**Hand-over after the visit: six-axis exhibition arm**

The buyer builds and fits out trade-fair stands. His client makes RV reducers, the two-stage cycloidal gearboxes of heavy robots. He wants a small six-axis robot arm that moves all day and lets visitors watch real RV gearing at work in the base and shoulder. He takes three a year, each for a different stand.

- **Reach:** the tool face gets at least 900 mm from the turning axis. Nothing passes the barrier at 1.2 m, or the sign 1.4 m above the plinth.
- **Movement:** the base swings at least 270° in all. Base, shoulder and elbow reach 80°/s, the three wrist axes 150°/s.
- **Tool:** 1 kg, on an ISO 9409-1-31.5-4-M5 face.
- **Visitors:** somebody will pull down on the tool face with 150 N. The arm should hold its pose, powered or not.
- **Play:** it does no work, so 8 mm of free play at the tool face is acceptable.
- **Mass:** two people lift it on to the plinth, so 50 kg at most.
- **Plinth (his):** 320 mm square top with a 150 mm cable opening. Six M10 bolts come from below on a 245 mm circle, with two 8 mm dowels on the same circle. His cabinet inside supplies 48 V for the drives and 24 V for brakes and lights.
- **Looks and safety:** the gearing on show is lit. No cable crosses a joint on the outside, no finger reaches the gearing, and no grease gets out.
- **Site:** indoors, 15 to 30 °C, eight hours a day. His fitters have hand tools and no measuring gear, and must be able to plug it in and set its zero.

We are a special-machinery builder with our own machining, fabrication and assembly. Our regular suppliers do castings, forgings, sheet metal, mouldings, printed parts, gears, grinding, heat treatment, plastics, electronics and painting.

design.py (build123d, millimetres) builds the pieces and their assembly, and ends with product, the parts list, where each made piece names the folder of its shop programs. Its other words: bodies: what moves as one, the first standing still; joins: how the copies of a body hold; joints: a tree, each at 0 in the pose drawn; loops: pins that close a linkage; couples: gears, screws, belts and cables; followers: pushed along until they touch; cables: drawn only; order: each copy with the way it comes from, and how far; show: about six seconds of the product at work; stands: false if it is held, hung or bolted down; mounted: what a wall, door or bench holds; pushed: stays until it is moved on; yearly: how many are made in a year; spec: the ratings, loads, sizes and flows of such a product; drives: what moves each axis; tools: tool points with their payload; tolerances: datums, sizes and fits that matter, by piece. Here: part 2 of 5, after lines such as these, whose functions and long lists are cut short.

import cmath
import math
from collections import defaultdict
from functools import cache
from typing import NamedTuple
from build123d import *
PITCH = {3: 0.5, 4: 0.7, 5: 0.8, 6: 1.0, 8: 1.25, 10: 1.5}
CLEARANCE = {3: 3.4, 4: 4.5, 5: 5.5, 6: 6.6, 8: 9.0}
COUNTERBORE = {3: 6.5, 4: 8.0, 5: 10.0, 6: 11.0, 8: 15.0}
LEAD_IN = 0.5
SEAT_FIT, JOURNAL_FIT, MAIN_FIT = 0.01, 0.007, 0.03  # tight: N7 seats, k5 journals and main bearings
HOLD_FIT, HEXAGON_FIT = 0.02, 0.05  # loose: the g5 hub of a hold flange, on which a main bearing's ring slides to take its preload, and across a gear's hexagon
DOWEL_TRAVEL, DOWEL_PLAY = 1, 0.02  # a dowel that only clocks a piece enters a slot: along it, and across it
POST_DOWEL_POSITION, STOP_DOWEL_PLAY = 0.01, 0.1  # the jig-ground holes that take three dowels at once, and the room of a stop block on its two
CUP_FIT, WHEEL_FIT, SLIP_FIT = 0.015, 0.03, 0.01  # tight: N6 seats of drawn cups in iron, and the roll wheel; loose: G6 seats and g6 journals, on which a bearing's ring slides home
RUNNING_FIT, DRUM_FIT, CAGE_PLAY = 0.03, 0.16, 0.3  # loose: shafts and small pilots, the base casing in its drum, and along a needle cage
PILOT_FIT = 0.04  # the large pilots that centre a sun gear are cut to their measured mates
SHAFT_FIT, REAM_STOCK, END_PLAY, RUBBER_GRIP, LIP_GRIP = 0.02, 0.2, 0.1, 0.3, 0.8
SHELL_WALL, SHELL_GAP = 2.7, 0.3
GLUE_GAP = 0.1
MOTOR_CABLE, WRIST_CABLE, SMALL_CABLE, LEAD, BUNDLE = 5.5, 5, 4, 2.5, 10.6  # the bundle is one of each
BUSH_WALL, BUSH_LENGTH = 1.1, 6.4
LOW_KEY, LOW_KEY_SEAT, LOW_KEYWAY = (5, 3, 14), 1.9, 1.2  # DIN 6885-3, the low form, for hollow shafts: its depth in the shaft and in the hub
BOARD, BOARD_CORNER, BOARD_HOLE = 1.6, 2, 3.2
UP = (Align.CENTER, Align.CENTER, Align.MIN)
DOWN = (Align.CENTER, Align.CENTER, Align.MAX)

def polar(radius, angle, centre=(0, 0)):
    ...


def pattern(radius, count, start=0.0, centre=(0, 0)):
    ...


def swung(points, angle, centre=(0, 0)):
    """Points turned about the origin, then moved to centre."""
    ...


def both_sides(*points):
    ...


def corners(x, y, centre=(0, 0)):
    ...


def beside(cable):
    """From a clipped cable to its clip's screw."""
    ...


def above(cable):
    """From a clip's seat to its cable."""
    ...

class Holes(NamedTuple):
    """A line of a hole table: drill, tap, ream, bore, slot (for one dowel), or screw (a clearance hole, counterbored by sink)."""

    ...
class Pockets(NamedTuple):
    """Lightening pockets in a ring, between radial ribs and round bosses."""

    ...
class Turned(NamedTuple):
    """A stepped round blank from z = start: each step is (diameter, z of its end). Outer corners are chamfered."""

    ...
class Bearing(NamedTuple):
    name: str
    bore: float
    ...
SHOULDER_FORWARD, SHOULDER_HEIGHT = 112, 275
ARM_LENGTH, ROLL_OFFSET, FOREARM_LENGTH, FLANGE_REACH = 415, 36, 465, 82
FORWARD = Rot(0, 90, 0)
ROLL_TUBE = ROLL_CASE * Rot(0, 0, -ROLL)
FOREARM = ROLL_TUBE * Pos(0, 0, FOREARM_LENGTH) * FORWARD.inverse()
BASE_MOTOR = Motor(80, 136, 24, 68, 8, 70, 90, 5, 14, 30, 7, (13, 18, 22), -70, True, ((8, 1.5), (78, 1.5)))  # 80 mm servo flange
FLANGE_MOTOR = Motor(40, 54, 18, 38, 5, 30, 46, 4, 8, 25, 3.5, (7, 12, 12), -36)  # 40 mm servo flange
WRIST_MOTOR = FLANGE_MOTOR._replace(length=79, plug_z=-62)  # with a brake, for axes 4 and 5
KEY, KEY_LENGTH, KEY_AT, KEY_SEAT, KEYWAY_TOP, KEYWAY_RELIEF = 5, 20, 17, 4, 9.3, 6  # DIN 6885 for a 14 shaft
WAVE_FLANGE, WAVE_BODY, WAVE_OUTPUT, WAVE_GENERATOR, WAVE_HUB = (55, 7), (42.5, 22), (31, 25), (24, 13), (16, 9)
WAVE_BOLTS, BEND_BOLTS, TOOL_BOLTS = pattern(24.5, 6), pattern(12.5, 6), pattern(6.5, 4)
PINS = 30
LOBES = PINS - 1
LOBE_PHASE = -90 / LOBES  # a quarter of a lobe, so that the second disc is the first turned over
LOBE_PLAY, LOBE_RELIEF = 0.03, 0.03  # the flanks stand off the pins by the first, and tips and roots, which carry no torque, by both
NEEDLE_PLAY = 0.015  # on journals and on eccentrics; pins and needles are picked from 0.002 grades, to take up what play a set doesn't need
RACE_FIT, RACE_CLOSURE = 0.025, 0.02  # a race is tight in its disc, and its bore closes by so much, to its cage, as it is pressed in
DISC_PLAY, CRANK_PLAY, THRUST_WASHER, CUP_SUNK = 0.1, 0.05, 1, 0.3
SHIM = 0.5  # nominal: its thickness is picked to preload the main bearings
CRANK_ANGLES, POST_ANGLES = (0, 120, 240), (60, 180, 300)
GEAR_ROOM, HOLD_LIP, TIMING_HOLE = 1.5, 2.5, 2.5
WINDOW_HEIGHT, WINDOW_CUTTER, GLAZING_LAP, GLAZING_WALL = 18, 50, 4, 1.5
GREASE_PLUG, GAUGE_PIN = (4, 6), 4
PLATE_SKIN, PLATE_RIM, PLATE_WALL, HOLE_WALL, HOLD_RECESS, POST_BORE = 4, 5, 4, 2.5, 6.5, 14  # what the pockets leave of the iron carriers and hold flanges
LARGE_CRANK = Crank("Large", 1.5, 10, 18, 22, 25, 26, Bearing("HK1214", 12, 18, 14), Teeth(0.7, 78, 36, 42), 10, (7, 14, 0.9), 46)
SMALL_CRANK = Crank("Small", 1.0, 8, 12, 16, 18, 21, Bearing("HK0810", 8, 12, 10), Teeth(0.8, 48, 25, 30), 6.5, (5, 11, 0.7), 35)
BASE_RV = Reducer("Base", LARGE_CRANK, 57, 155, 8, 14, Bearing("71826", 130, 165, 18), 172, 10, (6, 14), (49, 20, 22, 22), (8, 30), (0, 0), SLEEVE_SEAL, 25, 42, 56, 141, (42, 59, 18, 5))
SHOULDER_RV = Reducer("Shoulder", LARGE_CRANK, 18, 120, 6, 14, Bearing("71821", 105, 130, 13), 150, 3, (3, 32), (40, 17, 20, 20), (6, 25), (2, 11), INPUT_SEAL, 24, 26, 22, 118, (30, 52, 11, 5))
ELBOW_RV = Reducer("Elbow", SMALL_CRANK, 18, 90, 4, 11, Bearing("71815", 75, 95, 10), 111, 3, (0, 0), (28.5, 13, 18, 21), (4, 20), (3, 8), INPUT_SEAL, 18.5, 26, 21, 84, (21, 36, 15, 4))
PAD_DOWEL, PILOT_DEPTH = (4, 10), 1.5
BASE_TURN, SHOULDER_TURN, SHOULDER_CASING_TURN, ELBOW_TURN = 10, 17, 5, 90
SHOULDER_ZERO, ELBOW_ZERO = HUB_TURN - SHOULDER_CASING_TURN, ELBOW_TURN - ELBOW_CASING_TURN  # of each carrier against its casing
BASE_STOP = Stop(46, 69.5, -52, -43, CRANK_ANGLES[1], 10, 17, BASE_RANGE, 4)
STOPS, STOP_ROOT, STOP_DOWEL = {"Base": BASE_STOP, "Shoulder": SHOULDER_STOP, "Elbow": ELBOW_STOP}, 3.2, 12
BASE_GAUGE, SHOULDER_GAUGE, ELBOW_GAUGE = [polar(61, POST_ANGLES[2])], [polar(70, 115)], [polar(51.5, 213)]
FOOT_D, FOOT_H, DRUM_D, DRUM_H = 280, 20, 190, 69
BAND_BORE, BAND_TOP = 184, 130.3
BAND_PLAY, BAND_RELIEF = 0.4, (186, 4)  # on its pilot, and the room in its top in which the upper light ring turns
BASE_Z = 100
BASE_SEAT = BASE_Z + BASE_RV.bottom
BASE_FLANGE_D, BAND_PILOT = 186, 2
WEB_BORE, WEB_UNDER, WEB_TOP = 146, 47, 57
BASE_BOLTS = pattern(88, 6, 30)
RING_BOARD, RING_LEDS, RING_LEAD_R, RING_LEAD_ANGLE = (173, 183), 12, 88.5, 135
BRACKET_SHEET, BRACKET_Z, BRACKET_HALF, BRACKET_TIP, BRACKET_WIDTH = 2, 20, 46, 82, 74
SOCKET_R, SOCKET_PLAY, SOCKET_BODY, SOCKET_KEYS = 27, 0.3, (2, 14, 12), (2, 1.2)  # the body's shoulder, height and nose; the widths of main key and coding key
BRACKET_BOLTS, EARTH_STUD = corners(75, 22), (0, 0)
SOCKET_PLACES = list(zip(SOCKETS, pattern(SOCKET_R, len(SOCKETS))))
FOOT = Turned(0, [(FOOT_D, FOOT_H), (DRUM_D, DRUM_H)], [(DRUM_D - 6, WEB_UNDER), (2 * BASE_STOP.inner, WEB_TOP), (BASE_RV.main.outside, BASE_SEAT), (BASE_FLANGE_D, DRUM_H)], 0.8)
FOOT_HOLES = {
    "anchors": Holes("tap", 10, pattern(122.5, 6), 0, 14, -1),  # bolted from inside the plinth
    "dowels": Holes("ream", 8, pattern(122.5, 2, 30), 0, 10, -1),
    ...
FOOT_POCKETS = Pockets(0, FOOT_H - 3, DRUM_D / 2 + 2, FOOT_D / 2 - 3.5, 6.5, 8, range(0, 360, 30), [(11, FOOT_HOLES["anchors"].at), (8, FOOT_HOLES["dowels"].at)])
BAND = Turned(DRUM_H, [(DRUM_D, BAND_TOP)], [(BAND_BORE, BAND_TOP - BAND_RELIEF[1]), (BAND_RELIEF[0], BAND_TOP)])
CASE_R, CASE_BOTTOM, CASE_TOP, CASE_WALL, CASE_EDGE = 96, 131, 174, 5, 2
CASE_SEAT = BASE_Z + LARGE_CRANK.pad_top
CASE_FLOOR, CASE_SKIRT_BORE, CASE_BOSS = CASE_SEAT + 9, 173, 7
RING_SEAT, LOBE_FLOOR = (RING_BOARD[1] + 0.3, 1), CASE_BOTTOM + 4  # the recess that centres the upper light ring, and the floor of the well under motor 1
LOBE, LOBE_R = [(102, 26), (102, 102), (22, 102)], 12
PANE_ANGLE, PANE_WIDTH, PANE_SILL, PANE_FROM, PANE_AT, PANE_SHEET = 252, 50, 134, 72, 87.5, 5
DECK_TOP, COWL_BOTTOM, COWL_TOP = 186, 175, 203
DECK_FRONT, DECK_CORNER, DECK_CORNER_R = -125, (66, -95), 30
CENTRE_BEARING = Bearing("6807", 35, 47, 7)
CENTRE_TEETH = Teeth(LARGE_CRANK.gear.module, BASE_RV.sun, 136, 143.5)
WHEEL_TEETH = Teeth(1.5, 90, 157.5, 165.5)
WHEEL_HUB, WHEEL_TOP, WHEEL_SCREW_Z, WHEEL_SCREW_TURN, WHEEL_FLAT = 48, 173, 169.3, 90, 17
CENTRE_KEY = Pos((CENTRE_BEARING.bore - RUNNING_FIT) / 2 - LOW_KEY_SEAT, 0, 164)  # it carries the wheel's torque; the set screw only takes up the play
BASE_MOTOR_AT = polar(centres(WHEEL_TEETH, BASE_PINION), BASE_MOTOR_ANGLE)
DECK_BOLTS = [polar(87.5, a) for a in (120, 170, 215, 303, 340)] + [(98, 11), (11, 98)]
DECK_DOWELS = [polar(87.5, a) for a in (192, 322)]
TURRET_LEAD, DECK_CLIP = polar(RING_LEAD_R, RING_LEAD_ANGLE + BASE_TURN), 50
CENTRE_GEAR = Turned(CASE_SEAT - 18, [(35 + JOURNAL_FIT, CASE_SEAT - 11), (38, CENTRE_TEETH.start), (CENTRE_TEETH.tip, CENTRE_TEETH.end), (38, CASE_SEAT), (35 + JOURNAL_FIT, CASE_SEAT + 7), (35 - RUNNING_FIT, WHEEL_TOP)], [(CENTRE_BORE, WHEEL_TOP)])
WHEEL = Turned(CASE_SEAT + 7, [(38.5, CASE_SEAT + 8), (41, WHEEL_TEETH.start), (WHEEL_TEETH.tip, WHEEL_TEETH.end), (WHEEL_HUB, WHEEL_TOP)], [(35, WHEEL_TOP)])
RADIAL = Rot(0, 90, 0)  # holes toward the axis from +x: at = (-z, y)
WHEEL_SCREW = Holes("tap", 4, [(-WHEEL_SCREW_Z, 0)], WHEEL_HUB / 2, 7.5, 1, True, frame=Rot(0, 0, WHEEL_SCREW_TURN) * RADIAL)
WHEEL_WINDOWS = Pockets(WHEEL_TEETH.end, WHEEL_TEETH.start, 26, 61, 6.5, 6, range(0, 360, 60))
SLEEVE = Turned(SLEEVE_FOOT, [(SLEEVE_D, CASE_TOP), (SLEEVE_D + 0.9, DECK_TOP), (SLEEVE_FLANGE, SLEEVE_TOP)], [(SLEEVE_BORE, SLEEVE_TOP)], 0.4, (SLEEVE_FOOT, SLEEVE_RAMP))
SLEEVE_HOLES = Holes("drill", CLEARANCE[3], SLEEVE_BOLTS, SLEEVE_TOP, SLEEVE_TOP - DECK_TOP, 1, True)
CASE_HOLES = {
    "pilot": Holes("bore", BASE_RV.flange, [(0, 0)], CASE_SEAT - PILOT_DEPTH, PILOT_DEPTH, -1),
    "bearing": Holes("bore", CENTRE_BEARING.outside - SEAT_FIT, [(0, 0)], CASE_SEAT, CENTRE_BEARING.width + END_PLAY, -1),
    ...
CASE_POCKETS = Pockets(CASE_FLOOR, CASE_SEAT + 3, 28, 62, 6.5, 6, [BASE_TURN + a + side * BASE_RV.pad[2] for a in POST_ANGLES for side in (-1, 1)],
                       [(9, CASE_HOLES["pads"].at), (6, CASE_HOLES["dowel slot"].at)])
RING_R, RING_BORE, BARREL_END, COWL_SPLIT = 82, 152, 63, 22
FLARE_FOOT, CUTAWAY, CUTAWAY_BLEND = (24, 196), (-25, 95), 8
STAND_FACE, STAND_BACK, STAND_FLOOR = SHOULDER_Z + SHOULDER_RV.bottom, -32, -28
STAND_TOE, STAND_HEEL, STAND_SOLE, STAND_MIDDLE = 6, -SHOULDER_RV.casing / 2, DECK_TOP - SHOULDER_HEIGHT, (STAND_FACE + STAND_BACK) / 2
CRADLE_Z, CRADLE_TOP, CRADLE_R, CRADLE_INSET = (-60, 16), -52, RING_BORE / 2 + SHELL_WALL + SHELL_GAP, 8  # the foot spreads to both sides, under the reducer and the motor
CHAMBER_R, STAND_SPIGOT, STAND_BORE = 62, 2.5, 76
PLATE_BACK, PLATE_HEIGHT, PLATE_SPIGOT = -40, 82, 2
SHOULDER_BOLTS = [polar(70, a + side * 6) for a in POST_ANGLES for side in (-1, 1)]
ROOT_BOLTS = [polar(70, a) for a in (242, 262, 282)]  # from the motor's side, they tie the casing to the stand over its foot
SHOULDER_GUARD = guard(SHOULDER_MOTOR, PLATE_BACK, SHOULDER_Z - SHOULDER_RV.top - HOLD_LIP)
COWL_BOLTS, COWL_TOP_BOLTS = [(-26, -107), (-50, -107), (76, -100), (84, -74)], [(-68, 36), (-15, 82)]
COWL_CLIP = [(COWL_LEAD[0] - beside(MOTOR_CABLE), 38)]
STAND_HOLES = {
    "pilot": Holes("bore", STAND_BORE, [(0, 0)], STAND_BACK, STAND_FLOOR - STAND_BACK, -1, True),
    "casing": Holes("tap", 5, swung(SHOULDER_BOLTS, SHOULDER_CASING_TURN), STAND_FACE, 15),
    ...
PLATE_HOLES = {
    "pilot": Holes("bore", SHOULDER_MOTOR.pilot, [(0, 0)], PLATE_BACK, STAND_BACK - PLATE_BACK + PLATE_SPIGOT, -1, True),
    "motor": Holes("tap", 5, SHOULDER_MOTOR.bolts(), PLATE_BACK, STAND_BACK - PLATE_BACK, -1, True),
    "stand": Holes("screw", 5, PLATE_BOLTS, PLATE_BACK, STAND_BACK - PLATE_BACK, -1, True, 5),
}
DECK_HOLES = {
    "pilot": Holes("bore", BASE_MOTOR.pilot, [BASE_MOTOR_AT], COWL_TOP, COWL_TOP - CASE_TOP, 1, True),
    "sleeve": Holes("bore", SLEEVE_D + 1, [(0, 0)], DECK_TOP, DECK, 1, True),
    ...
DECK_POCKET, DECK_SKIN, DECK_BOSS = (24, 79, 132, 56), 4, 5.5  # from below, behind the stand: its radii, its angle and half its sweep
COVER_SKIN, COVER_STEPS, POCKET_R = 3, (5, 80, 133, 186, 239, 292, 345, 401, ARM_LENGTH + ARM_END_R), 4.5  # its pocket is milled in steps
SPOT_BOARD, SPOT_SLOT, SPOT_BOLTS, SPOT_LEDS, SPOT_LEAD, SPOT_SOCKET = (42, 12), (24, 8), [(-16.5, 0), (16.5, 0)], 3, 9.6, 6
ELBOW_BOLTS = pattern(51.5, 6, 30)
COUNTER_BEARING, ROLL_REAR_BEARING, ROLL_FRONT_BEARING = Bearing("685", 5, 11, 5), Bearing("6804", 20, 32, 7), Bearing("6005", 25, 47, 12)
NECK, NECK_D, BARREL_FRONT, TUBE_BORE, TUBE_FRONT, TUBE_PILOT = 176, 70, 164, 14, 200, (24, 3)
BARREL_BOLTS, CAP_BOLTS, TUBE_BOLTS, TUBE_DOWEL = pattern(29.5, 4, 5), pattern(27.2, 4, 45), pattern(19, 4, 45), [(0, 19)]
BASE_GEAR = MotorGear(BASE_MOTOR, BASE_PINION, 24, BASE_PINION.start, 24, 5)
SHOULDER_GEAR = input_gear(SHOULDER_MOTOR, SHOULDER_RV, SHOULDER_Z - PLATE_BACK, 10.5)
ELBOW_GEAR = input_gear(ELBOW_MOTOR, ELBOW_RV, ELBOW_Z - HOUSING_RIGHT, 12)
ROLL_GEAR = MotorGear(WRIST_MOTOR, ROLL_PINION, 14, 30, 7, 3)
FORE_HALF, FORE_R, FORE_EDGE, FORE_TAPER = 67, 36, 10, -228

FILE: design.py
FORE_ROWS = [(FORE_TAPER, FORE_HALF, FORE_R, FORE_EDGE), (-250, 63.5, FORE_R, 14), (-271, 51.5, 35.5, 24), (NECK + 1 - FOREARM_LENGTH, NECK_D / 2, NECK_D / 2, 34.5)]
FORK_HALF, FORK_DEPTH, FORK_R = 38, 115, 25
CHEEK, CHEEK_R, CHEEK_TAIL = 6, FORE_R - SHELL_WALL - SHELL_GAP, 24  # side plates
CHEEK_OUT = FORK_HALF + CHEEK
BLOCK_BACK, BLOCK, BLOCK_FRONT, BLOCK_ARM = TUBE_FRONT - FOREARM_LENGTH, 16, -226, 15  # a U, to whose arms the cheeks are screwed and dowelled
LINER_BACK, LINER_LIP = -127, 1.5
BELT_PITCH, BELT_TEETH, PULLEY_TEETH, BELT_WIDTH, BELT_THICK = 3, 130, 20, 6, 1.5
PULLEY_D, PULLEY_FLANGE, PULLEY_WIDTH, PULLEY_RIM, PULLEY_HUB = 18.3, 23, 8, 0.8, (16, 8)
BEND_MOTOR_AT = (-(BELT_TEETH - PULLEY_TEETH) * BELT_PITCH / 2, 0)
BELT_TAKE_UP, BELT_SLACKEN = 1.5, 6  # motor 5 slides back to tension the belt, and forward to let it pass a pulley's flange
SLIDE, SLIDE_BOLTS = (62, 46, 6), corners(26, 17, BEND_MOTOR_AT)  # carries motor 5, and slides to tension the belt
BEND_MOTOR_Z, BEND_UNIT_Z = SLIDE[2] - FORK_HALF, -CHEEK_OUT - WAVE_FLANGE[1]
PIVOT_BEARING, PIVOT_BOSS = Bearing("6808", 40, 52, 7), (60, CHEEK_OUT + 2.5)
BEND_STOP_R, BEND_STOP_ANGLE, BEND_STOP_PIN, BEND_GROOVE = 28.5, 210, (5, 10), (5.4, 4)  # a pin in the right cheek runs in a groove of the barrel
BLOCK_BOLTS, BLOCK_DOWELS = both_sides((-257, 17), (-232, 17)), both_sides((-244.5, 17))
LINER_BOLTS = both_sides((LINER_BACK + 6, 22))
SHELL_BOLTS, SHELL_BOSS, INSERT = both_sides((-64, 22), (-243, 7)), 4.5, (4, 4)  # the rear pair stands well behind the junction board's plugs and their wires
HIDDEN_BOLTS = both_sides((-52, 21), (-218, 24))  # of the right shell: a straight driver reaches them through the left cheek
JUNCTION_BOARD, JUNCTION_AT, JUNCTION_SPACER, JUNCTION_LANES = (46, 62), (-178, 0), 6, (-12, 14.5)
JUNCTION_BOLTS = corners(7, 27.5)
RIGHT_WINDOWS, LEFT_WINDOWS = [((-212, 0), 22, 24)], [((-219, 0), 18, 16), ((-160, 0), 56, 42)]
FORE_CLIP, BLOCK_CLIP = (-85, JUNCTION_LANES[1] + beside(SMALL_CABLE)), (BLOCK_ARM / 2 - FORK_HALF, beside(WRIST_CABLE))

# The wave generator of axis 5 sits on a shaft with a bearing in the unit's output and one in a cover. From the unit's input face
OUTER_INPUT_BEARING, INNER_INPUT_BEARING, INPUT_COLLAR = Bearing("MR106", 6, 10, 3), COUNTER_BEARING, 1.5
INPUT_COVER = Turned(-4.2, [(60, 2)], [(8.6, -3.4), (OUTER_INPUT_BEARING.outside - SEAT_FIT, 0), (WAVE_FLANGE[0], 2)], 0.3)
INPUT_COVER_HOLES = Holes("screw", 3, WAVE_BOLTS, INPUT_COVER.start, -INPUT_COVER.start, -1, True)
OUTER_INPUT_Z, INNER_INPUT_Z, PULLEY_FACE, PULLEY_FLAT = -3.3, WAVE_OUTPUT[1] - INNER_INPUT_BEARING.width, INPUT_COVER.start - 0.4, 2.5
BEND_SHAFT = Turned(PULLEY_FACE - PULLEY_WIDTH, [(6 - SHAFT_FIT, OUTER_INPUT_Z - 0.5), (6 + JOURNAL_FIT, OUTER_INPUT_Z + OUTER_INPUT_BEARING.width), (7, 0.5), (11, INPUT_COLLAR),
                                                 (WRIST_MOTOR.shaft - SHAFT_FIT, WAVE_GENERATOR[1]), (6.5, INNER_INPUT_Z), (5 + JOURNAL_FIT, WAVE_OUTPUT[1])], edge=0.3)
PULLEY_Z = BEND_UNIT_Z + PULLEY_FACE - PULLEY_WIDTH / 2


class Pulley(NamedTuple):
    """The teeth are centred on z = 0. The set screw lies in the hub, or under the roots of the teeth."""

    bore: float
    flat: float
    hub: tuple = (PULLEY_D, 0)

    @property
    def screw(self):
        height = (PULLEY_WIDTH + self.hub[1]) / 2 if self.hub[1] else 0
        return Holes("tap", 3, [(-height, 0)], self.hub[0] / 2, self.hub[0] / 2 - self.flat + 0.5, 1, True, frame=RADIAL)


DRIVEN_PULLEY, MOTOR_PULLEY = Pulley(OUTER_INPUT_BEARING.bore, PULLEY_FLAT), Pulley(WRIST_MOTOR.shaft, WRIST_MOTOR.flat, PULLEY_HUB)
SHELL_HOLES = Holes("screw", 3, SHELL_BOLTS, FORE_HALF, FORE_HALF - CHEEK_OUT, 1, True, 8)
SLIDE_HOLES = {
    "pilot": Holes("bore", WRIST_MOTOR.pilot, [BEND_MOTOR_AT], BEND_MOTOR_Z, SLIDE[2], 1, True),
    "motor": Holes("tap", WRIST_MOTOR.screw, WRIST_MOTOR.bolts(BEND_MOTOR_AT), BEND_MOTOR_Z, SLIDE[2], 1, True),
    "clamp": Holes("tap", 4, SLIDE_BOLTS, BEND_MOTOR_Z, SLIDE[2], 1, True),
}
RIGHT_CHEEK_HOLES = {
    "unit": Holes("bore", WAVE_BODY[0], [(0, 0)], -CHEEK_OUT, CHEEK, -1, True),
    "unit screws": Holes("tap", 3, WAVE_BOLTS, -CHEEK_OUT, CHEEK, -1, True),
    "stop": Holes("ream", BEND_STOP_PIN[0], [polar(BEND_STOP_R, BEND_STOP_ANGLE)], -FORK_HALF, CHEEK, 1, True),
    "block": Holes("screw", 5, BLOCK_BOLTS, -CHEEK_OUT, CHEEK, -1, True),
    "dowel": Holes("ream", 5, BLOCK_DOWELS[:1], -CHEEK_OUT, CHEEK, -1, True),
    "dowel slot": Holes("slot", 5, BLOCK_DOWELS[1:], -CHEEK_OUT, CHEEK, -1, True, aim=BLOCK_DOWELS[0]),
    "liner": Holes("screw", 3, LINER_BOLTS, -CHEEK_OUT, CHEEK, -1, True),
    "shell": Holes("screw", 3, HIDDEN_BOLTS, -FORK_HALF, CHEEK, 1, True, 3),
}
LEFT_CHEEK_HOLES = {
    "bearing": Holes("bore", PIVOT_BEARING.outside - SEAT_FIT, [(0, 0)], FORK_HALF, PIVOT_BEARING.width, -1),
    "lip": Holes("drill", PIVOT_BEARING.outside - 3, [(0, 0)], PIVOT_BOSS[1], PIVOT_BOSS[1] - FORK_HALF, 1, True),
    "block": Holes("screw", 5, BLOCK_BOLTS, CHEEK_OUT, CHEEK, 1, True),
    "dowel": Holes("ream", 5, BLOCK_DOWELS[:1], FORK_HALF, CHEEK, -1, True),
    "dowel slot": Holes("slot", 5, BLOCK_DOWELS[1:], FORK_HALF, CHEEK, -1, True, aim=BLOCK_DOWELS[0]),
    "liner": Holes("screw", 3, LINER_BOLTS, CHEEK_OUT, CHEEK, 1, True),
    "shell": Holes("tap", 3, SHELL_BOLTS, CHEEK_OUT, CHEEK, 1, True),
    "access": Holes("drill", 7, HIDDEN_BOLTS, CHEEK_OUT, CHEEK, 1, True),
    "board": Holes("tap", 3, swung(JUNCTION_BOLTS, 0, JUNCTION_AT), CHEEK_OUT, CHEEK, 1, True),
    "clip": Holes("tap", 3, [FORE_CLIP], CHEEK_OUT, CHEEK, 1, True),
}
TUBE_IN_FOREARM = FOREARM.inverse() * ROLL_TUBE
BLOCK_HOLES = {
    "pilot": Holes("bore", TUBE_PILOT[0], [(0, 0)], TUBE_FRONT, BLOCK, -1, True, frame=TUBE_IN_FOREARM),
    "dowel": Holes("ream", 4, TUBE_DOWEL, TUBE_FRONT, 5.5, -1, frame=TUBE_IN_FOREARM),
    "tube": Holes("screw", 5, TUBE_BOLTS, TUBE_FRONT + BLOCK, BLOCK, 1, True, 4, TUBE_IN_FOREARM),
    "clip": Holes("tap", 3, [BLOCK_CLIP], BLOCK_FRONT, 5, frame=FORWARD),
    "left": Holes("tap", 5, BLOCK_BOLTS, FORK_HALF, 11.5),
    "right": Holes("tap", 5, BLOCK_BOLTS, -FORK_HALF, 11.5, -1),
    "left dowels": Holes("ream", 5, BLOCK_DOWELS, FORK_HALF, 6.5),
    "right dowels": Holes("ream", 5, BLOCK_DOWELS, -FORK_HALF, 6.5, -1),
}

# ---------------------------------------------------------------- wrist (side frame), nose and tool flange (nose frame)

WRIST_D, WRIST_END = 68, FORK_HALF - 0.8
BEND_FACE = BEND_UNIT_Z + WAVE_OUTPUT[1]
NOSE_ROOT, NOSE_D, NOSE_BACK, NOSE_STEP, NOSE_FRONT = 64, 68, 16, 38, 73
LUG_WIDTH, LUG_TOP, LUG_BLEND = 26, 39, 5.5
NOSE_MOTOR_Z, NOSE_UNIT_Z, NOSE_SPOT, GENERATOR_TURN = 32, 45, 27, -90
MOTOR_ROOM, MOTOR_ROOM_R, PLUG_ROOM = FLANGE_MOTOR.square + 1.5, 6.2, (17, 29)
MOTOR_ROOM_FLOOR = NOSE_MOTOR_Z - FLANGE_MOTOR.length - 0.5
NOSE_BOLTS, NOSE_DOWELS, NOSE_DOWEL, NOSE_DOWEL_FOOT = corners(9, 26), both_sides((0, 26)), (4, 20), 9
KEY_HOLE, KEY_PLUG_LENGTH = 4, 6  # the way to the wave generator's set screw, which a plug shuts to keep the grease in
NOSE_DOWEL_TOP = NOSE_DOWEL_FOOT + NOSE_DOWEL[1] + 0.5
DOWEL_LAND, DOWEL_LAND_WIDTH = 17.5, 7  # under the nose, a flat across the barrel on which the dowels' holes start
# A clip on a post holds the cable of motor 6 over its plug. From there it winds round axis 5 in a slack turn, inside the left shell
FLANGE_PLUG_X, WRIST_CLIP_Z, CLIP_POST, LOOP_R, LOOP_Z = NOSE_MOTOR_Z + FLANGE_MOTOR.plug_z, 32.5, (6, 3.2, 18), 30, 52
POST_SEAT = FLANGE_PLUG_X + above(SMALL_CABLE) + CLIP_POST[2]
TOOL_FACE = NOSE_UNIT_Z + WAVE_OUTPUT[1]
GENERATOR_SCREW = Holes("tap", 3, [(WAVE_HUB[1] / 2, 0)], WAVE_HUB[0] / 2, WAVE_HUB[0] / 2 - FLANGE_MOTOR.flat + 0.5, 1, True, frame=RADIAL)

WRIST_BARREL = Turned(-WRIST_END, [(WRIST_D, WRIST_END), (43.5, FORK_HALF), (PIVOT_BEARING.bore + JOURNAL_FIT, FORK_HALF + PIVOT_BEARING.width)],
                      [(44, BEND_FACE - PILOT_DEPTH), (WAVE_OUTPUT[0], BEND_FACE), (8.5, BEND_FACE + 2.7), (33, FORK_HALF + PIVOT_BEARING.width)])
WRIST_HOLES = {
    "output": Holes("screw", 3, BEND_BOLTS, BEND_FACE, 2.7, -1, True),
    "nose": Holes("screw", 3, NOSE_BOLTS, -WRIST_D / 2, WRIST_D, -1, True, 26, FORWARD),
    "dowels": Holes("ream", NOSE_DOWEL[0], NOSE_DOWELS, DOWEL_LAND, DOWEL_LAND - NOSE_DOWEL_FOOT + 0.5, frame=FORWARD),
    "post": Holes("drill", COUNTERBORE[3], [(-WRIST_CLIP_Z, beside(SMALL_CABLE))], -WRIST_D / 2, WRIST_D / 2 + POST_SEAT, -1, frame=FORWARD),
    "clip": Holes("tap", 3, [(-WRIST_CLIP_Z, beside(SMALL_CABLE))], POST_SEAT, 7, -1, frame=FORWARD),
}
NOSE_BLANK = Turned(NOSE_BACK, [(NOSE_ROOT, NOSE_STEP), (2 * math.ceil(math.hypot(LUG_TOP, LUG_WIDTH / 2) + 1), NOSE_FRONT)], [(FLANGE_MOTOR.pilot, NOSE_UNIT_Z), (WAVE_FLANGE[0], NOSE_FRONT)])
NOSE_HOLES = {
    "unit": Holes("tap", 3, WAVE_BOLTS, NOSE_UNIT_Z, 6),
    "motor": Holes("tap", FLANGE_MOTOR.screw, FLANGE_MOTOR.bolts(), NOSE_MOTOR_Z, 6, -1),
    "spots": Holes("drill", 6, NOSE_BOLTS, NOSE_BACK, NOSE_SPOT - NOSE_BACK, -1),
    "barrel": Holes("tap", 3, NOSE_BOLTS, NOSE_SPOT, 7, -1),
    "dowel": Holes("ream", NOSE_DOWEL[0], NOSE_DOWELS[:1], NOSE_BACK, NOSE_DOWEL_TOP - NOSE_BACK, -1),
    "dowel slot": Holes("slot", NOSE_DOWEL[0], NOSE_DOWELS[1:], NOSE_BACK, NOSE_DOWEL_TOP - NOSE_BACK, -1, aim=NOSE_DOWELS[0]),
    "key": Holes("drill", KEY_HOLE, [(WAVE_HUB[1] / 2 - NOSE_UNIT_Z, 0)], NOSE_D / 2, (NOSE_D - FLANGE_MOTOR.pilot) / 2 + 1, 1, True, frame=Rot(0, 0, GENERATOR_TURN) * RADIAL),
}
# ISO 9409-1-31.5-4-M5: four M5 on 31.5, a pilot of 40 h8 x 6, a recess of 20 H7 that is clear to a depth of 6, and a dowel of 5 H7
TOOL_WEB = 2.5
TOOL_FLANGE = Turned(TOOL_FACE - PILOT_DEPTH, [(54, FLANGE_REACH - 6), (40 - SHAFT_FIT, FLANGE_REACH)], [(WAVE_OUTPUT[0], TOOL_FACE), (5, TOOL_FACE + TOOL_WEB), (20, FLANGE_REACH)])
TOOL_HOLES = {
    "tool": Holes("tap", 5, pattern(15.75, 4, 45), FLANGE_REACH, 7.5),
    "dowel": Holes("ream", 5, [(0, 15.75)], FLANGE_REACH, 6),
    "output": Holes("screw", 3, TOOL_BOLTS, TOOL_FACE + TOOL_WEB, TOOL_WEB, 1, True),
}

# ---------------------------------------------------------------- features that many pieces share


def revolved(blank):
    with BuildSketch(Plane.XZ) as half:
        Polygon(*blank.section(), align=None)
    revolve(half.sketch, Axis.Z)


def layer(sketch, start, end, mode=Mode.ADD, plane=Plane.XY):
    """Extrudes a sketch between two heights above a plane."""
    extrude(plane.offset(start).location * sketch, end - start, dir=plane.z_dir, mode=mode)


def round_layer(diameter, start, end, at=((0, 0),), mode=Mode.ADD):
    with Locations(*[(x, y, start) for x, y in at]):
        Cylinder(diameter / 2, end - start, align=UP, mode=mode)


def holes(table):
    for row in table.values():
        if row.kind == "slot":
            layer(dowel_slot(row), *sorted((row.z, row.z - row.way * row.depth)), Mode.SUBTRACT, Plane(row.frame))
            continue
        with Locations(*row.places()):
            for diameter, depth in row.steps():
                Cylinder(diameter / 2, depth, align=DOWN, mode=Mode.SUBTRACT)
            if row.kind == "bore":
                Cone(row.size / 2, row.size / 2 + LEAD_IN, LEAD_IN, align=DOWN, mode=Mode.SUBTRACT)


def dowel_slot(row):
    """Its flanks clock the piece, and its length takes up the error in the dowel's distance from the aim."""
    x, y = row.at[0]
    with BuildSketch() as sketch:
        with Locations((x, y)):
            SlotCenterToCenter(DOWEL_TRAVEL, row.size + DOWEL_PLAY, math.degrees(math.atan2(y - row.aim[1], x - row.aim[0])))
    return sketch.sketch


def cut_teeth(teeth):
    """Cuts the gaps between the teeth out of a blank."""
    pitch = teeth.module * teeth.count / 2
    base, root, tip = pitch * math.cos(math.radians(20)), pitch - 1.25 * teeth.module, teeth.tip / 2 + 0.1 * teeth.module
    foot = max(base, root)

    def involute(radius):
        pressure = math.acos(min(base / radius, 1))
        return math.tan(pressure) - pressure

    def flank(radius, side):
        half_tooth = (math.pi * teeth.module / 2 - teeth.backlash / 2) / 2 / pitch + involute(pitch) - involute(radius)
        return polar(radius, side * (180 / teeth.count - math.degrees(half_tooth)))

    with BuildSketch() as gap:
        with BuildLine():
            for side in (-1, 1):
                ThreePointArc(flank(foot, side), flank(pitch, side), flank(tip, side))
            Polyline(flank(tip, -1), (tip + teeth.module, 0), flank(tip, 1))
            Polyline([flank(r, -1) for r in sorted({foot, root}, reverse=True)] + [flank(r, 1) for r in sorted({foot, root})])
        make_face()
    gaps = Sketch([Rot(0, 0, (k + 0.5) * 360 / teeth.count) * gap.face() for k in range(teeth.count)])
    layer(gaps, teeth.start, teeth.end, Mode.SUBTRACT)


def hexagon(across):
    with BuildSketch() as sketch:
        RegularPolygon(across / 2, 6, major_radius=False)
    return sketch.sketch


def cut_hexagon(across, start, end):
    """Six flats on a shaft, on to which the hub's hexagon slides."""
    with BuildSketch() as waste:
        Circle(across)
        RegularPolygon((across - HEXAGON_FIT) / 2, 6, major_radius=False, mode=Mode.SUBTRACT)
    layer(waste.sketch, start, end, Mode.SUBTRACT)


def cut_keyway(hub):
    """For a low key, right through a hub with a plain bore."""
    with Locations((0, 0, hub.start)):
        Box(hub.inside[0][0] / 2 + LOW_KEYWAY, LOW_KEY[0], hub.end - hub.start, align=(Align.MIN, Align.CENTER, Align.MIN), mode=Mode.SUBTRACT)


def belt_line(circles):
    """The outline that a belt takes round circles ((x, y), radius), listed anticlockwise. A radius of 0 is a corner."""
    def normal(a, b):
        gap = complex(*b[0]) - complex(*a[0])
        return math.degrees(cmath.phase(gap) - math.acos((a[1] - b[1]) / abs(gap)))

    with BuildSketch() as sketch:
        with BuildLine():
            for before, here, after in zip(circles[-1:] + circles, circles, circles[1:] + circles[:1]):
                start, end = normal(before, here), normal(here, after)
                if here[1]:
                    CenterArc(here[0], here[1], start, (end - start) % 360)
                Line(polar(here[1], end, here[0]), polar(after[1], end, after[0]))
        make_face()
    return sketch.sketch


def sharp(sketch):
    """The corners of a sketch that is being built at which two edges meet at an angle."""
    found = []
    for corner in sketch.vertices():
        ways = [edge % end for edge in sketch.edges() for end in (0, 1) if (edge @ end - Vector(corner)).length < 1e-4]
        if len(ways) == 2 and abs(ways[0].dot(ways[1])) < 0.999:
            found.append(corner)
    return found


def sector(start, end, radius, apex=0.0, inset=0.0):
    """A wedge between two angles. Its apex is rounded by apex, and its flanks are moved in by inset."""
    middle, half = (start + end) / 2, math.radians(end - start) / 2
    tip = polar(inset / math.sin(half), middle)
    with BuildSketch() as sketch:
        Polygon(tip, polar(radius, start, tip), polar(1.5 * radius, middle, tip), polar(radius, end, tip), align=None)
        if apex:
            fillet(sketch.vertices().sort_by_distance((*tip, 0))[0], apex)
    return sketch.sketch


def arc_block(inner, outer, middle, half, inset=0.0):
    """A piece of a ring."""
    with BuildSketch() as sketch:
        Circle(outer)
        Circle(inner, mode=Mode.SUBTRACT)
        add(sector(middle - half, middle + half, 2 * outer, inset=inset), mode=Mode.INTERSECT)
    return sketch.sketch


def hub_with_lug(hub, outer, middle, half, root):
    """A disc with one lug, whose flanks are radial."""
    with BuildSketch() as sketch:
        Circle(hub)
        add(arc_block(hub - 1, outer, middle, half))
        fillet([v for v in sharp(sketch) if math.hypot(v.X, v.Y) < hub + 0.1], root)
    return sketch.sketch


def leave(sketch, radius, start, end):
    """Cuts away all within that radius between two heights, but for the sketch."""
    with BuildSketch() as waste:
        Circle(radius)
        add(sketch, mode=Mode.SUBTRACT)
    layer(waste.sketch, start, end, Mode.SUBTRACT)


def eased(shape, radius):
    """A pocket's outline, with its corners rounded for the cutter."""
    with BuildSketch() as sketch:
        add(shape)
        offset(amount=-radius)
        offset(amount=radius)
    return sketch.sketch


def pocket_plan(pockets):
    with BuildSketch() as cells:
        Circle(pockets.outer)
        for radius, places in pockets.bosses + [(pockets.inner, [(0, 0)])] * (pockets.inner > 0):
            with Locations(*places):
                Circle(radius, mode=Mode.SUBTRACT)
        for angle in pockets.ribs:
            Rectangle(pockets.outer + 1, pockets.rib, angle, (Align.MIN, Align.CENTER), Mode.SUBTRACT)
    with BuildSketch() as sketch:
        add([eased(cell, pockets.corner) for cell in cells.faces() if cell.area > 6 * pockets.corner**2])
    return sketch.sketch


def lighten(*sets):
    for pockets in sets:
        layer(pocket_plan(pockets), *sorted((pockets.z, pockets.floor)), Mode.SUBTRACT)


def disc_sketch(radius):
    with BuildSketch() as sketch:
        Circle(radius)
    return sketch.sketch


# ---------------------------------------------------------------- RV reducers


def casing_blank(rv):
    """As turned: the bore between the bearing seats is opened to size after the pin holes are reamed."""
    outside = [(rv.casing - PILOT_FIT, rv.top)]
    if rv is BASE_RV:
        outside = [(BASE_FLANGE_D - DRUM_FIT, DRUM_H - BASE_Z), (BAND_BORE - BAND_PLAY, DRUM_H + BAND_PILOT - BASE_Z), (rv.casing, rv.top)]
    seat = rv.main.outside - MAIN_FIT
    return Turned(rv.bottom, outside, [(seat, -rv.land), (rv.pin_circle - rv.pin - 3, rv.land), (seat, rv.top)])


def casing_holes(rv):
    table = {"pins": Holes("ream", rv.pin, rv.pins(), rv.land, 2 * rv.land, 1, True)}
    if rv is BASE_RV:
        lead = Holes("drill", 4, [polar(RING_LEAD_R, RING_LEAD_ANGLE)], rv.bottom, DRUM_H + BAND_PILOT - BASE_SEAT, -1, True)
        return table | {"screws": Holes("tap", 4, BASE_BOLTS, rv.bottom, 8, -1), "lead": lead}
    size, bolts, gauge = (5, SHOULDER_BOLTS, swung(SHOULDER_GAUGE, SHOULDER_ZERO)) if rv is SHOULDER_RV else (4, ELBOW_BOLTS, swung(ELBOW_GAUGE, ELBOW_ZERO))
    stop = STOPS[rv.name]
    if rv is SHOULDER_RV:
        table["root"] = Holes("tap", size, swung(ROOT_BOLTS, -SHOULDER_CASING_TURN), rv.bottom, 14, -1)
    return table | {
        "screws": Holes("screw", size, bolts, rv.top, rv.top - rv.bottom, 1, True),
        "stops": Holes("tap", stop.fixing[1], stop.screws(stop.blocks()), rv.top, stop.fixing[2] - stop.grip + 1.5),
        "stop dowels": Holes("ream", stop.fixing[3], stop.dowels(stop.blocks()), rv.top, STOP_DOWEL / 2 + 0.5),
        "gauge": Holes("ream", GAUGE_PIN, gauge, rv.top, 6)}


def stop_holes(rv):
    stop = STOPS[rv.name]
    face = rv.top + stop.grip if stop.slotted else stop.high
    return {"screw": Holes("screw", stop.fixing[1], stop.screws(), face, face - rv.top, 1, True, face - rv.top - stop.grip),
            "dowels": Holes("ream", stop.fixing[3] + STOP_DOWEL_PLAY, stop.dowels(), rv.top, STOP_DOWEL / 2 + 0.5, -1)}


def stop_block(rv):
    stop = STOPS[rv.name]
    with BuildPart() as part:
        layer(arc_block(stop.inner, stop.outer, 0, stop.block, stop.pad), rv.top, stop.high)
        if stop.slotted:
            with Locations((stop.fixing[0], 0, rv.top + stop.grip)):
                Box(stop.outer, COUNTERBORE[stop.fixing[1]], stop.high, align=UP, mode=Mode.SUBTRACT)
        holes(stop_holes(rv))
    return part.part


def casing(rv):
    # The pins lie in reamed grooves of tempered steel, and both bearing seats are then ground in one holding, clocked on the pins, where a groove grinder would finish hard grooves
    count, sweep = rv.windows
    with BuildPart() as part:
        revolved(casing_blank(rv))
        holes(casing_holes(rv))
        round_layer(rv.land_bore, -rv.land, rv.land, mode=Mode.SUBTRACT)
        for k in range(count):  # windows, through which pins and discs show
            with BuildSketch(Plane.XY.offset(-WINDOW_HEIGHT / 2)):
                with BuildLine() as path:
                    CenterArc((0, 0), rv.window_path, 360 * k / count - sweep, 2 * sweep)
                SlotArc(path.wire(), WINDOW_CUTTER)
            extrude(amount=WINDOW_HEIGHT, mode=Mode.SUBTRACT)
    return part.part


def lobe_point(rv, lobes, tool=0.0):
    """The disc's edge, so many lobes from the valley of the first pin; with tool, the path of a cutter of that radius."""
    turn = 2 * math.pi * lobes / LOBES
    pin, orbit = rv.pin_circle / 2 * cmath.exp(1j * turn), rv.crank.throw * cmath.exp(1j * PINS * turn)
    normal = pin - PINS * orbit
    play = LOBE_PLAY + LOBE_RELIEF * math.cos(cmath.phase(normal / orbit)) ** 2
    point = (pin - orbit - (rv.pin / 2 + play - tool) * normal / abs(normal)) * cmath.exp(1j * math.radians(LOBE_PHASE))
    return point.real, point.imag


def posts(rv, grow=0.0):
    radius, width, sweep, _ = rv.post
    with BuildSketch() as sketch:
        for angle in POST_ANGLES:
            with BuildLine() as path:
                CenterArc((0, 0), radius, angle - sweep, 2 * sweep)
            SlotArc(path.wire(), width + 2 * grow)
    return sketch.sketch

def disc(rv):
    # Both discs go in with their timing holes toward the same crank.
    # The lobes are milled, with play and relief to suit, in steel that is sold hard, and the needles run in pressed-in races, where a profile grinder would allow one piece at 60 HRC
    spacing = [k / 28 - 0.09 * math.sin(2 * math.pi * k / 28) for k in range(29)]  # closer in the valleys
    with BuildSketch() as outline:
        with BuildLine():
            for lobe in range(LOBES):
                Spline([lobe_point(rv, lobe + s) for s in spacing])
        make_face()
        Circle(rv.disc_bore / 2, mode=Mode.SUBTRACT)
        with Locations(*rv.cranks()):
            Circle(rv.crank.race / 2, mode=Mode.SUBTRACT)
        with Locations(rv.timing_hole()):
            Circle(TIMING_HOLE / 2, mode=Mode.SUBTRACT)
        add(posts(rv, rv.crank.throw + 0.5), mode=Mode.SUBTRACT)
    with BuildPart() as part:
        extrude(outline.sketch, rv.crank.width / 2 - DISC_PLAY, both=True)
    return part.part


def race_blank(crank):
    half = crank.width / 2 - DISC_PLAY
    return Turned(-half, [(crank.race + RACE_FIT, half)], [(crank.cage + RACE_CLOSURE, half)], 0.3)


def crank_blank(crank):
    journal = crank.bearing.bore - NEEDLE_PLAY
    return Turned(1 - crank.seat_floor, [(journal, -crank.width), (crank.eccentric + 2 * crank.throw + 2, crank.width), (journal, crank.seat_floor + 1),
                                         (crank.bearing.bore - 0.1, crank.gear.end), (crank.hexagon - 0.5, crank.gear.end + 2.3)], edge=0.3)


def crankshaft(crank):
    groove, _, clip = crank.clip
    with BuildPart() as part:
        revolved(crank_blank(crank))
        for side in (1, -1):  # eccentrics, 180 degrees apart
            with BuildSketch():
                Circle(crank.eccentric)
                with Locations((side * crank.throw, 0)):
                    Circle((crank.eccentric - NEEDLE_PLAY) / 2, mode=Mode.SUBTRACT)
            extrude(amount=side * crank.width, mode=Mode.SUBTRACT)
        cut_hexagon(crank.hexagon, crank.gear.start, crank.gear.end)
        with BuildSketch(Plane.XY.offset(crank.gear.end)):
            Circle(crank.hexagon)
            Circle(groove / 2, mode=Mode.SUBTRACT)
        extrude(amount=clip + 0.05, mode=Mode.SUBTRACT)
    return part.part


def gear_blank(teeth, across):
    return Turned(teeth.start, [(teeth.tip, teeth.end)], [(across, teeth.end)], 0.3)


def hexagon_gear(teeth, across):
    with BuildPart() as part:
        revolved(gear_blank(teeth, across))
        layer(hexagon(across), teeth.start, teeth.end, Mode.SUBTRACT)
        cut_teeth(teeth)
    return part.part


def plate_seats(rv, way):
    """Seats of the needle cups and of the lip seal in a carrier plate. They open toward the discs."""
    crank = rv.crank
    return {"crank seats": Holes("bore", crank.bearing.outside - CUP_FIT, rv.cranks(), -way * crank.face, crank.seat_floor - crank.face, way),
            "seal": Holes("bore", rv.seal.outside, [(0, 0)], -way * crank.face, rv.seal.width, way)}


def grease_ports(rv, way, face):
    size, length = GREASE_PLUG
    return {"ports": Holes("drill", size - PITCH[size], rv.ports(), face, abs(face) - rv.crank.face, way, True), "plugs": Holes("tap", size, rv.ports(), face, length + 1, way)}


def carrier_blank(rv):
    lip, flange, stop = math.floor(rv.main.shoulder), rv.flange - RUNNING_FIT, STOPS[rv.name]
    outside = [(rv.main.bore + MAIN_FIT, rv.top)] + [(lip, rv.top + 1)] * (lip < rv.flange - 1)
    if rv is BASE_RV:
        inside = [(rv.bore, rv.crank.plate_top - CENTRE_BEARING.width), (CENTRE_BEARING.outside + SLIP_FIT, rv.crank.plate_top), (2 * rv.pad[0], rv.crank.pad_top)]
        return Turned(-rv.crank.face, outside + [(flange, rv.crank.pad_top)], inside)
    return Turned(-rv.crank.face, outside + [(flange, stop.low), (2 * stop.outer, stop.high), (flange, rv.crank.pad_top)], [(rv.bore, rv.crank.pad_top)])


def carrier_holes(rv):
    crank, size = rv.crank, rv.post_screw[0]
    table = plate_seats(rv, -1) | {
        "crank holes": Holes("drill", crank.bearing.bore + 2, rv.cranks(), crank.seat_floor, crank.plate_top - crank.seat_floor, -1, True),
        "post screws": Holes("tap", size, rv.on_posts(1), -crank.face, 2 * size + 3, -1),
        "post dowels": Holes("ream", size, rv.on_posts(-1), -crank.face, size + 2.5, -1),
        "pad screws": Holes("tap", rv.pad[3], rv.pad_bolts(), crank.pad_top, 2 * rv.pad[3] + 3),
        "pad dowel": Holes("ream", PAD_DOWEL[0], rv.pad_dowel(), crank.pad_top, PAD_DOWEL[1] / 2)}
    if rv is BASE_RV:  # the centre gear's sealed bearing shuts this plate
        return {name: row for name, row in table.items() if name != "seal"} | {"lightening": Holes("drill", POST_BORE, rv.on_posts(0), -crank.face, 2 * crank.width, -1)}
    return table | grease_ports(rv, 1, crank.plate_top) | {"cables": Holes("drill", rv.cable_holes[1], rv.cable_ways(), crank.pad_top, crank.pad_top + crank.face, 1, True)}


def carrier_lug(rv):
    stop = STOPS[rv.name]
    return hub_with_lug((rv.flange - RUNNING_FIT) / 2, stop.outer, stop.angle, stop.lug, STOP_ROOT)


def plate_pockets(rv, z, corner, ribs, bosses):
    """They leave a skin toward the discs, a rim under the main bearing, a hub, and a boss round each needle cup."""
    hub, cup = max(rv.seal.outside, CENTRE_BEARING.outside * (rv is BASE_RV and z > 0)), rv.crank.bearing.outside
    return Pockets(z, math.copysign(rv.crank.face + PLATE_SKIN, z), hub / 2 + PLATE_WALL, rv.main.bore / 2 - PLATE_RIM, corner, PLATE_WALL, [*CRANK_ANGLES, *ribs],
                   [(cup / 2 + PLATE_WALL, rv.cranks())] + [(size / 2 + HOLE_WALL, at) for size, at in bosses])


def carrier_pockets(rv):
    pads = [(rv.pad[3] + 2, rv.pad_bolts()), (PAD_DOWEL[0], rv.pad_dowel())]
    if rv is BASE_RV:
        return [plate_pockets(rv, rv.crank.pad_top, 5.2, [a + side * rv.pad[2] for a in POST_ANGLES for side in (-1, 1)], pads)]
    return [plate_pockets(rv, rv.crank.pad_top, 4.2, POST_ANGLES, pads + [(rv.cable_holes[1], rv.cable_ways()), (GREASE_PLUG[0], rv.ports())])]


def carrier(rv):
    # Iron grows with heat as the steel discs and bearings do.
    # The hub, cup seats and dowel holes of each plate are jig-ground in one holding, where a line-boring machine would take both plates together
    crank, stop = rv.crank, STOPS[rv.name]
    with BuildPart() as part:
        revolved(carrier_blank(rv))
        if rv is not BASE_RV:
            leave(carrier_lug(rv), stop.outer + 1, stop.low, stop.high)
        leave(posts(rv), rv.main.bore, -crank.face, crank.face)  # three posts pass through the discs
        with BuildSketch(Plane.XY.offset(crank.plate_top)):  # three pads stand between the spur gears
            Circle(rv.pad[0])
            with Locations(*rv.cranks()):
                Circle(crank.gear.tip / 2 + GEAR_ROOM)
        extrude(amount=crank.pad_top - crank.plate_top, mode=Mode.SUBTRACT)
        lighten(*carrier_pockets(rv))
        holes(carrier_holes(rv))
    return part.part


def hold_blank(rv):
    back, lip = -rv.top - HOLD_LIP, math.floor(rv.main.shoulder)
    outside, inside = [(lip, -rv.top - SHIM), (rv.main.bore - HOLD_FIT, -rv.crank.face)], [(rv.seal.outside - 4, -rv.crank.face)]
    if rv is BASE_RV:
        return Turned(BASE_STOP.low, [(2 * BASE_STOP.outer, back)] + outside, [(2 * BASE_STOP.inner, back)] + inside)
    return Turned(back, outside, inside)


def hold_holes(rv):
    recess, size = HOLD_RECESS * (rv is BASE_RV), rv.post_screw[0]
    back = rv.top + HOLD_LIP - recess
    table = plate_seats(rv, 1) | {
        "screws": Holes("screw", size, rv.on_posts(1), -back, back - rv.crank.face, -1, True, size + 0.5 - recess),
        "jacks": Holes("tap", size // 2 + 1, rv.on_posts(-1), -back, back - rv.crank.face - size - 3.5, -1, True),  # screws in these bear on the dowels, and draw the flange off
        "dowels": Holes("ream", size, rv.on_posts(-1), -rv.crank.face, size + 2.5)}
    if rv is BASE_RV:
        return table | grease_ports(rv, -1, -back) | {"gauge": Holes("ream", GAUGE_PIN, BASE_GAUGE, -back - recess, 6, -1)}
    return table | {"cables": Holes("drill", rv.cable_holes[1], rv.cable_ways(), -back, back - rv.crank.face, -1, True),
                    "bushes": Holes("drill", rv.cable_holes[1] + 2, rv.cable_ways(), -back, BUSH_LENGTH + END_PLAY, -1)}


def base_lug():
    return arc_block(BASE_STOP.inner, BASE_STOP.outer, BASE_STOP.angle, BASE_STOP.lug)


def hold_pockets(rv):
    back, size = -rv.top - HOLD_LIP, rv.post_screw[0]
    fixings = [(COUNTERBORE[size] - 1, rv.on_posts(1)), (size + 1, rv.on_posts(-1))]
    if rv is BASE_RV:
        rim = [(BASE_STOP.outer - BASE_STOP.inner + 3, [polar(BASE_STOP.inner + 10, BASE_STOP.angle)]), (GAUGE_PIN, BASE_GAUGE)]
        deep = plate_pockets(rv, back + HOLD_RECESS, 4.2, [a + side * rv.post[3] for a in POST_ANGLES for side in (-1, 1)], fixings + [(GREASE_PLUG[0], rv.ports())] + rim)
        return [Pockets(back, deep.z, 0, deep.outer, deep.corner, bosses=deep.bosses[-len(rim):]), deep]
    return [plate_pockets(rv, back, 3.2, [], fixings + [(rv.cable_holes[1] + 2, rv.cable_ways())])._replace(outer=rv.post[0] - 2)] * (rv is SHOULDER_RV)


def hold_flange(rv):
    with BuildPart() as part:
        revolved(hold_blank(rv))
        if rv is BASE_RV:
            leave(base_lug(), rv.main.bore, BASE_STOP.low, -rv.top - HOLD_LIP)
        lighten(*hold_pockets(rv))
        holes(hold_holes(rv))
    return part.part


def shim(rv):
    with BuildPart() as part:
        with BuildSketch():
            Circle(math.floor(rv.main.shoulder) / 2)
            Circle(rv.main.bore / 2 + 0.2, mode=Mode.SUBTRACT)
        extrude(amount=SHIM)
    return part.part


def motor_gear(gear):
    with BuildPart() as part:
        revolved(gear.blank)
        holes(gear.holes)
        if gear.motor.keyed:
            with Locations((0, 0, gear.blank.start)):
                Box(KEYWAY_TOP, KEY, gear.keyway_end - gear.blank.start, align=(Align.MIN, Align.CENTER, Align.MIN), mode=Mode.SUBTRACT)
        cut_teeth(gear.teeth)
    return part.part


def make_base_casing():
    return casing(BASE_RV)


@cache
def make_base_disc():
    return disc(BASE_RV)


def make_base_shim():
    return shim(BASE_RV)


def make_base_carrier():
    return carrier(BASE_RV)


def make_base_hold_flange():
    return hold_flange(BASE_RV)


def make_base_glazing():
    return plain(BASE_RV.glazing())


def make_shoulder_glazing():
    return plain(SHOULDER_RV.glazing())


@cache
def make_shoulder_stop():
    return stop_block(SHOULDER_RV)


@cache
def make_elbow_stop():
    return stop_block(ELBOW_RV)


def make_shoulder_casing():
    return casing(SHOULDER_RV)


@cache
def make_shoulder_disc():
    return disc(SHOULDER_RV)


def make_shoulder_shim():
    return shim(SHOULDER_RV)


def make_shoulder_carrier():
    return carrier(SHOULDER_RV)


def make_shoulder_hold_flange():
    return hold_flange(SHOULDER_RV)


def make_elbow_casing():
    return casing(ELBOW_RV)


@cache
def make_elbow_disc():
    return disc(ELBOW_RV)


def make_elbow_shim():
    return shim(ELBOW_RV)


def make_elbow_carrier():
    return carrier(ELBOW_RV)


def make_elbow_hold_flange():
    return hold_flange(ELBOW_RV)


@cache
def make_large_crank():
    return crankshaft(LARGE_CRANK)


@cache
def make_small_crank():
    return crankshaft(SMALL_CRANK)


@cache
def make_large_race():
    return plain(race_blank(LARGE_CRANK))


@cache
def make_small_race():
    return plain(race_blank(SMALL_CRANK))


@cache
def make_large_spur_gear():
    return hexagon_gear(LARGE_CRANK.gear, LARGE_CRANK.hexagon)


@cache
def make_small_spur_gear():
    return hexagon_gear(SMALL_CRANK.gear, SMALL_CRANK.hexagon)


def make_base_pinion():
    return motor_gear(BASE_GEAR)


def make_shoulder_input_gear():
    return motor_gear(SHOULDER_GEAR)


def make_elbow_input_gear():
    return motor_gear(ELBOW_GEAR)


def make_roll_pinion():
    return motor_gear(ROLL_GEAR)


# ---------------------------------------------------------------- base


def plain(blank, table=None):
    """A turned piece with its holes."""
    with BuildPart() as part:
        revolved(blank)
        holes(table or {})
    return part.part


def web_opening():  # it leaves the tooth that stops axis 1
    with BuildSketch() as sketch:
        Circle(WEB_BORE / 2)
        add(arc_block(BASE_STOP.inner, WEB_BORE, BASE_STOP.blocks()[1], BASE_STOP.block, BASE_STOP.pad), mode=Mode.SUBTRACT)
        fillet([v for v in sharp(sketch) if math.hypot(v.X, v.Y) > BASE_STOP.outer], STOP_ROOT)
    return sketch.sketch


def make_foot():
    with BuildPart() as part:
        revolved(FOOT)
        layer(web_opening(), WEB_UNDER, WEB_TOP, Mode.SUBTRACT)
        lighten(FOOT_POCKETS)
        holes(FOOT_HOLES)
    return part.part


def make_clear_band():
    return plain(BAND)


def make_socket_bracket():
    top, t = WEB_UNDER, BRACKET_SHEET
    with BuildPart() as part:
        with BuildSketch(Plane.XZ):
            with BuildLine() as middle:
                FilletPolyline((-BRACKET_TIP, top - t / 2), (-BRACKET_HALF, top - t / 2), (-BRACKET_HALF, BRACKET_Z + t / 2), (BRACKET_HALF, BRACKET_Z + t / 2),
                               (BRACKET_HALF, top - t / 2), (BRACKET_TIP, top - t / 2), radius=1.5 * t)
            trace(middle.line, t)
        extrude(amount=BRACKET_WIDTH / 2, both=True)
        for socket, at in SOCKET_PLACES:
            round_layer(socket.thread + SOCKET_PLAY, BRACKET_Z, BRACKET_Z + t, [at], Mode.SUBTRACT)
        round_layer(CLEARANCE[4], BRACKET_Z, top, BRACKET_BOLTS + [EARTH_STUD], Mode.SUBTRACT)
    return part.part


@cache
def make_light_ring():
    with BuildPart() as part:
        with BuildSketch():
            Circle(RING_BOARD[1] / 2)
            Circle(RING_BOARD[0] / 2, mode=Mode.SUBTRACT)
        extrude(amount=BOARD)
    return part.part


def small_board(size, bolts):
    with BuildPart() as part:
        with BuildSketch():
            RectangleRounded(*size, BOARD_CORNER)
            with Locations(*bolts):
                Circle(BOARD_HOLE / 2, mode=Mode.SUBTRACT)
        extrude(amount=BOARD)
    return part.part


@cache
def make_spot_board():
    return small_board(SPOT_BOARD, SPOT_BOLTS)


def make_junction_board():
    return small_board(JUNCTION_BOARD, JUNCTION_BOLTS)


# ---------------------------------------------------------------- turret


def make_centre_gear():
    with BuildPart() as part:
        revolved(CENTRE_GEAR)
        cut_teeth(CENTRE_TEETH)
        add(CENTRE_KEY * make_low_key(), mode=Mode.SUBTRACT)
        with Locations(Rot(0, 0, WHEEL_SCREW_TURN) * Pos(WHEEL_FLAT, 0, WHEEL_TEETH.end)):  # flat for the wheel's set screw
            Box(4, 20, WHEEL_TOP - WHEEL_TEETH.end, align=(Align.MIN, Align.CENTER, Align.MIN), mode=Mode.SUBTRACT)
    return part.part


def make_centre_wheel():
    with BuildPart() as part:
        revolved(WHEEL)
        lighten(WHEEL_WINDOWS)
        cut_keyway(WHEEL)
        holes({"set screw": WHEEL_SCREW})
        cut_teeth(WHEEL_TEETH)
    return part.part


def make_cable_sleeve():
    return plain(SLEEVE, {"deck": SLEEVE_HOLES})


def case_plan(inset=0.0):
    return belt_line([((0, 0), CASE_R - inset)] + [(at, LOBE_R - inset) for at in LOBE])


def lobe_well():
    with BuildSketch() as well:
        add(case_plan(CASE_WALL))
        Circle(CASE_R - CASE_WALL + 1, mode=Mode.SUBTRACT)
        with Locations(*DECK_BOLTS):
            Circle(CASE_BOSS + 2, mode=Mode.SUBTRACT)
    return eased(well.faces().sort_by(SortBy.AREA)[-1], 6.5)


def make_gear_case():
    with BuildSketch() as pocket:
        add(case_plan(CASE_WALL))
        with Locations(*DECK_BOLTS, *DECK_DOWELS, TURRET_LEAD):
            Circle(CASE_BOSS + 1, mode=Mode.SUBTRACT)
        offset(amount=-6.5)  # leaves a radius of 6.5 beside each boss
        offset(amount=6.5)
    with BuildSketch() as notch:
        with Locations(Rot(0, 0, PANE_ANGLE) * Pos(PANE_FROM + PANE_WIDTH / 2, 0)):
            RectangleRounded(PANE_WIDTH, PANE_WIDTH, 8)
    with BuildPart() as part:
        layer(case_plan(), CASE_BOTTOM, CASE_TOP)
        fillet(part.edges().group_by(Axis.Z)[0], CASE_EDGE)
        layer(pocket.sketch, CASE_FLOOR, CASE_TOP, Mode.SUBTRACT)
        round_layer(CASE_SKIRT_BORE, CASE_BOTTOM, CASE_SEAT - PILOT_DEPTH, mode=Mode.SUBTRACT)
        layer(notch.sketch, PANE_SILL, CASE_TOP, Mode.SUBTRACT)
        layer(lobe_well(), LOBE_FLOOR, CASE_FLOOR, Mode.SUBTRACT)
        lighten(CASE_POCKETS)
        holes(CASE_HOLES)
    return part.part


PANE = (PANE_WIDTH - 2 * GLUE_GAP, CASE_TOP - PANE_SILL - 2 * GLUE_GAP)


def make_case_pane():
    with BuildPart() as part:
        Box(*PANE, PANE_SHEET, align=UP)
    return part.part


def deck_plan(inset=0.0):
    left, front = -BARREL_END + inset, DECK_FRONT + 1.5 * inset
    with BuildSketch() as sketch:
        add(belt_line([((left + 8, front + 8), 8), ((DECK_CORNER[0], front + DECK_CORNER_R - inset), DECK_CORNER_R - inset)] + [(at, LOBE_R - inset) for at in LOBE] + [((left + 8, 0), 8)]))
        add(case_plan(inset))
        fillet([v for v in sharp(sketch) if v.X < 0], 14 + inset)
    return sketch.sketch


def motor_square(motor, grow=0.0, at=(0, 0)):
    with BuildSketch() as sketch:
        with Locations(at):
            RectangleRounded(motor.square + 2 * grow, motor.square + 2 * grow, 5.5 + grow)
    return sketch.sketch


def deck_pocket():
    with BuildSketch() as pocket:
        add(arc_block(*DECK_POCKET))
        with Locations(*COWL_TOP_BOLTS):
            Circle(DECK_BOSS, mode=Mode.SUBTRACT)
    with BuildSketch() as sketch:
        add(eased(pocket.sketch, POCKET_R))
        with Locations(*DECK_HOLES["clip"].at, *COWL_CLIP):
            Circle(DECK_BOSS - 1, mode=Mode.SUBTRACT)
    return sketch.sketch


def make_deck():
    with BuildPart() as part:
        layer(deck_plan(SHELL_WALL + SHELL_GAP), CASE_TOP, DECK_TOP)
        layer(motor_square(BASE_MOTOR, at=BASE_MOTOR_AT), DECK_TOP, COWL_TOP)
        layer(deck_pocket(), CASE_TOP, DECK_TOP - DECK_SKIN, Mode.SUBTRACT)
        holes(DECK_HOLES)
    return part.part


def stand_outline():
    return belt_line([((0, 0), SHOULDER_RV.casing / 2), ((STAND_HEEL, STAND_SOLE), 0), ((STAND_TOE, STAND_SOLE), 0)])


def stand_cradle():
    with BuildSketch() as sketch:
        with Locations((STAND_HEEL, STAND_SOLE)):
            Rectangle(STAND_TOE - STAND_HEEL, CRADLE_TOP - STAND_SOLE, align=Align.MIN)
        Circle(CRADLE_R, mode=Mode.SUBTRACT)
    return sketch.sketch


def make_shoulder_stand():
    top = STAND_FACE + STAND_SPIGOT
    with BuildPart() as part:
        layer(stand_outline(), STAND_BACK, STAND_FACE)
        layer(stand_cradle(), *CRADLE_Z)
        round_layer(SHOULDER_RV.main.outside - MAIN_FIT - PILOT_FIT, STAND_FACE, top)
        round_layer(2 * CHAMBER_R, STAND_FLOOR, top, mode=Mode.SUBTRACT)  # the harness coils here
        holes(STAND_HOLES)
    return part.part


def make_motor_plate():
    with BuildPart() as part:
        with BuildSketch(Plane.XY.offset(PLATE_BACK)):
            Circle(SHOULDER_RV.casing / 2)
            Rectangle(SHOULDER_RV.casing + 2, PLATE_HEIGHT, mode=Mode.INTERSECT)
        extrude(amount=STAND_BACK - PLATE_BACK)
        round_layer(STAND_BORE - RUNNING_FIT, STAND_BACK, STAND_BACK + PLATE_SPIGOT)
        holes(PLATE_HOLES)
    return part.part


def make_shoulder_guard():
    return plain(SHOULDER_GUARD)


def barrel_side(inset=0.0):
    """The turret from the side, in the shoulder's frame: the ring, and the slopes that carry it down to the deck."""
    bottom, rear = COWL_BOTTOM - SHOULDER_HEIGHT, -SHOULDER_FORWARD - FLARE_FOOT[0] + 1.1 * inset
    front = -SHOULDER_FORWARD - DECK_FRONT - 1.5 * inset
    return belt_line([((0, 0), RING_R - inset), ((rear, FLARE_FOOT[1] - SHOULDER_HEIGHT), 0), ((rear, bottom), 0), ((front, bottom), 0)])
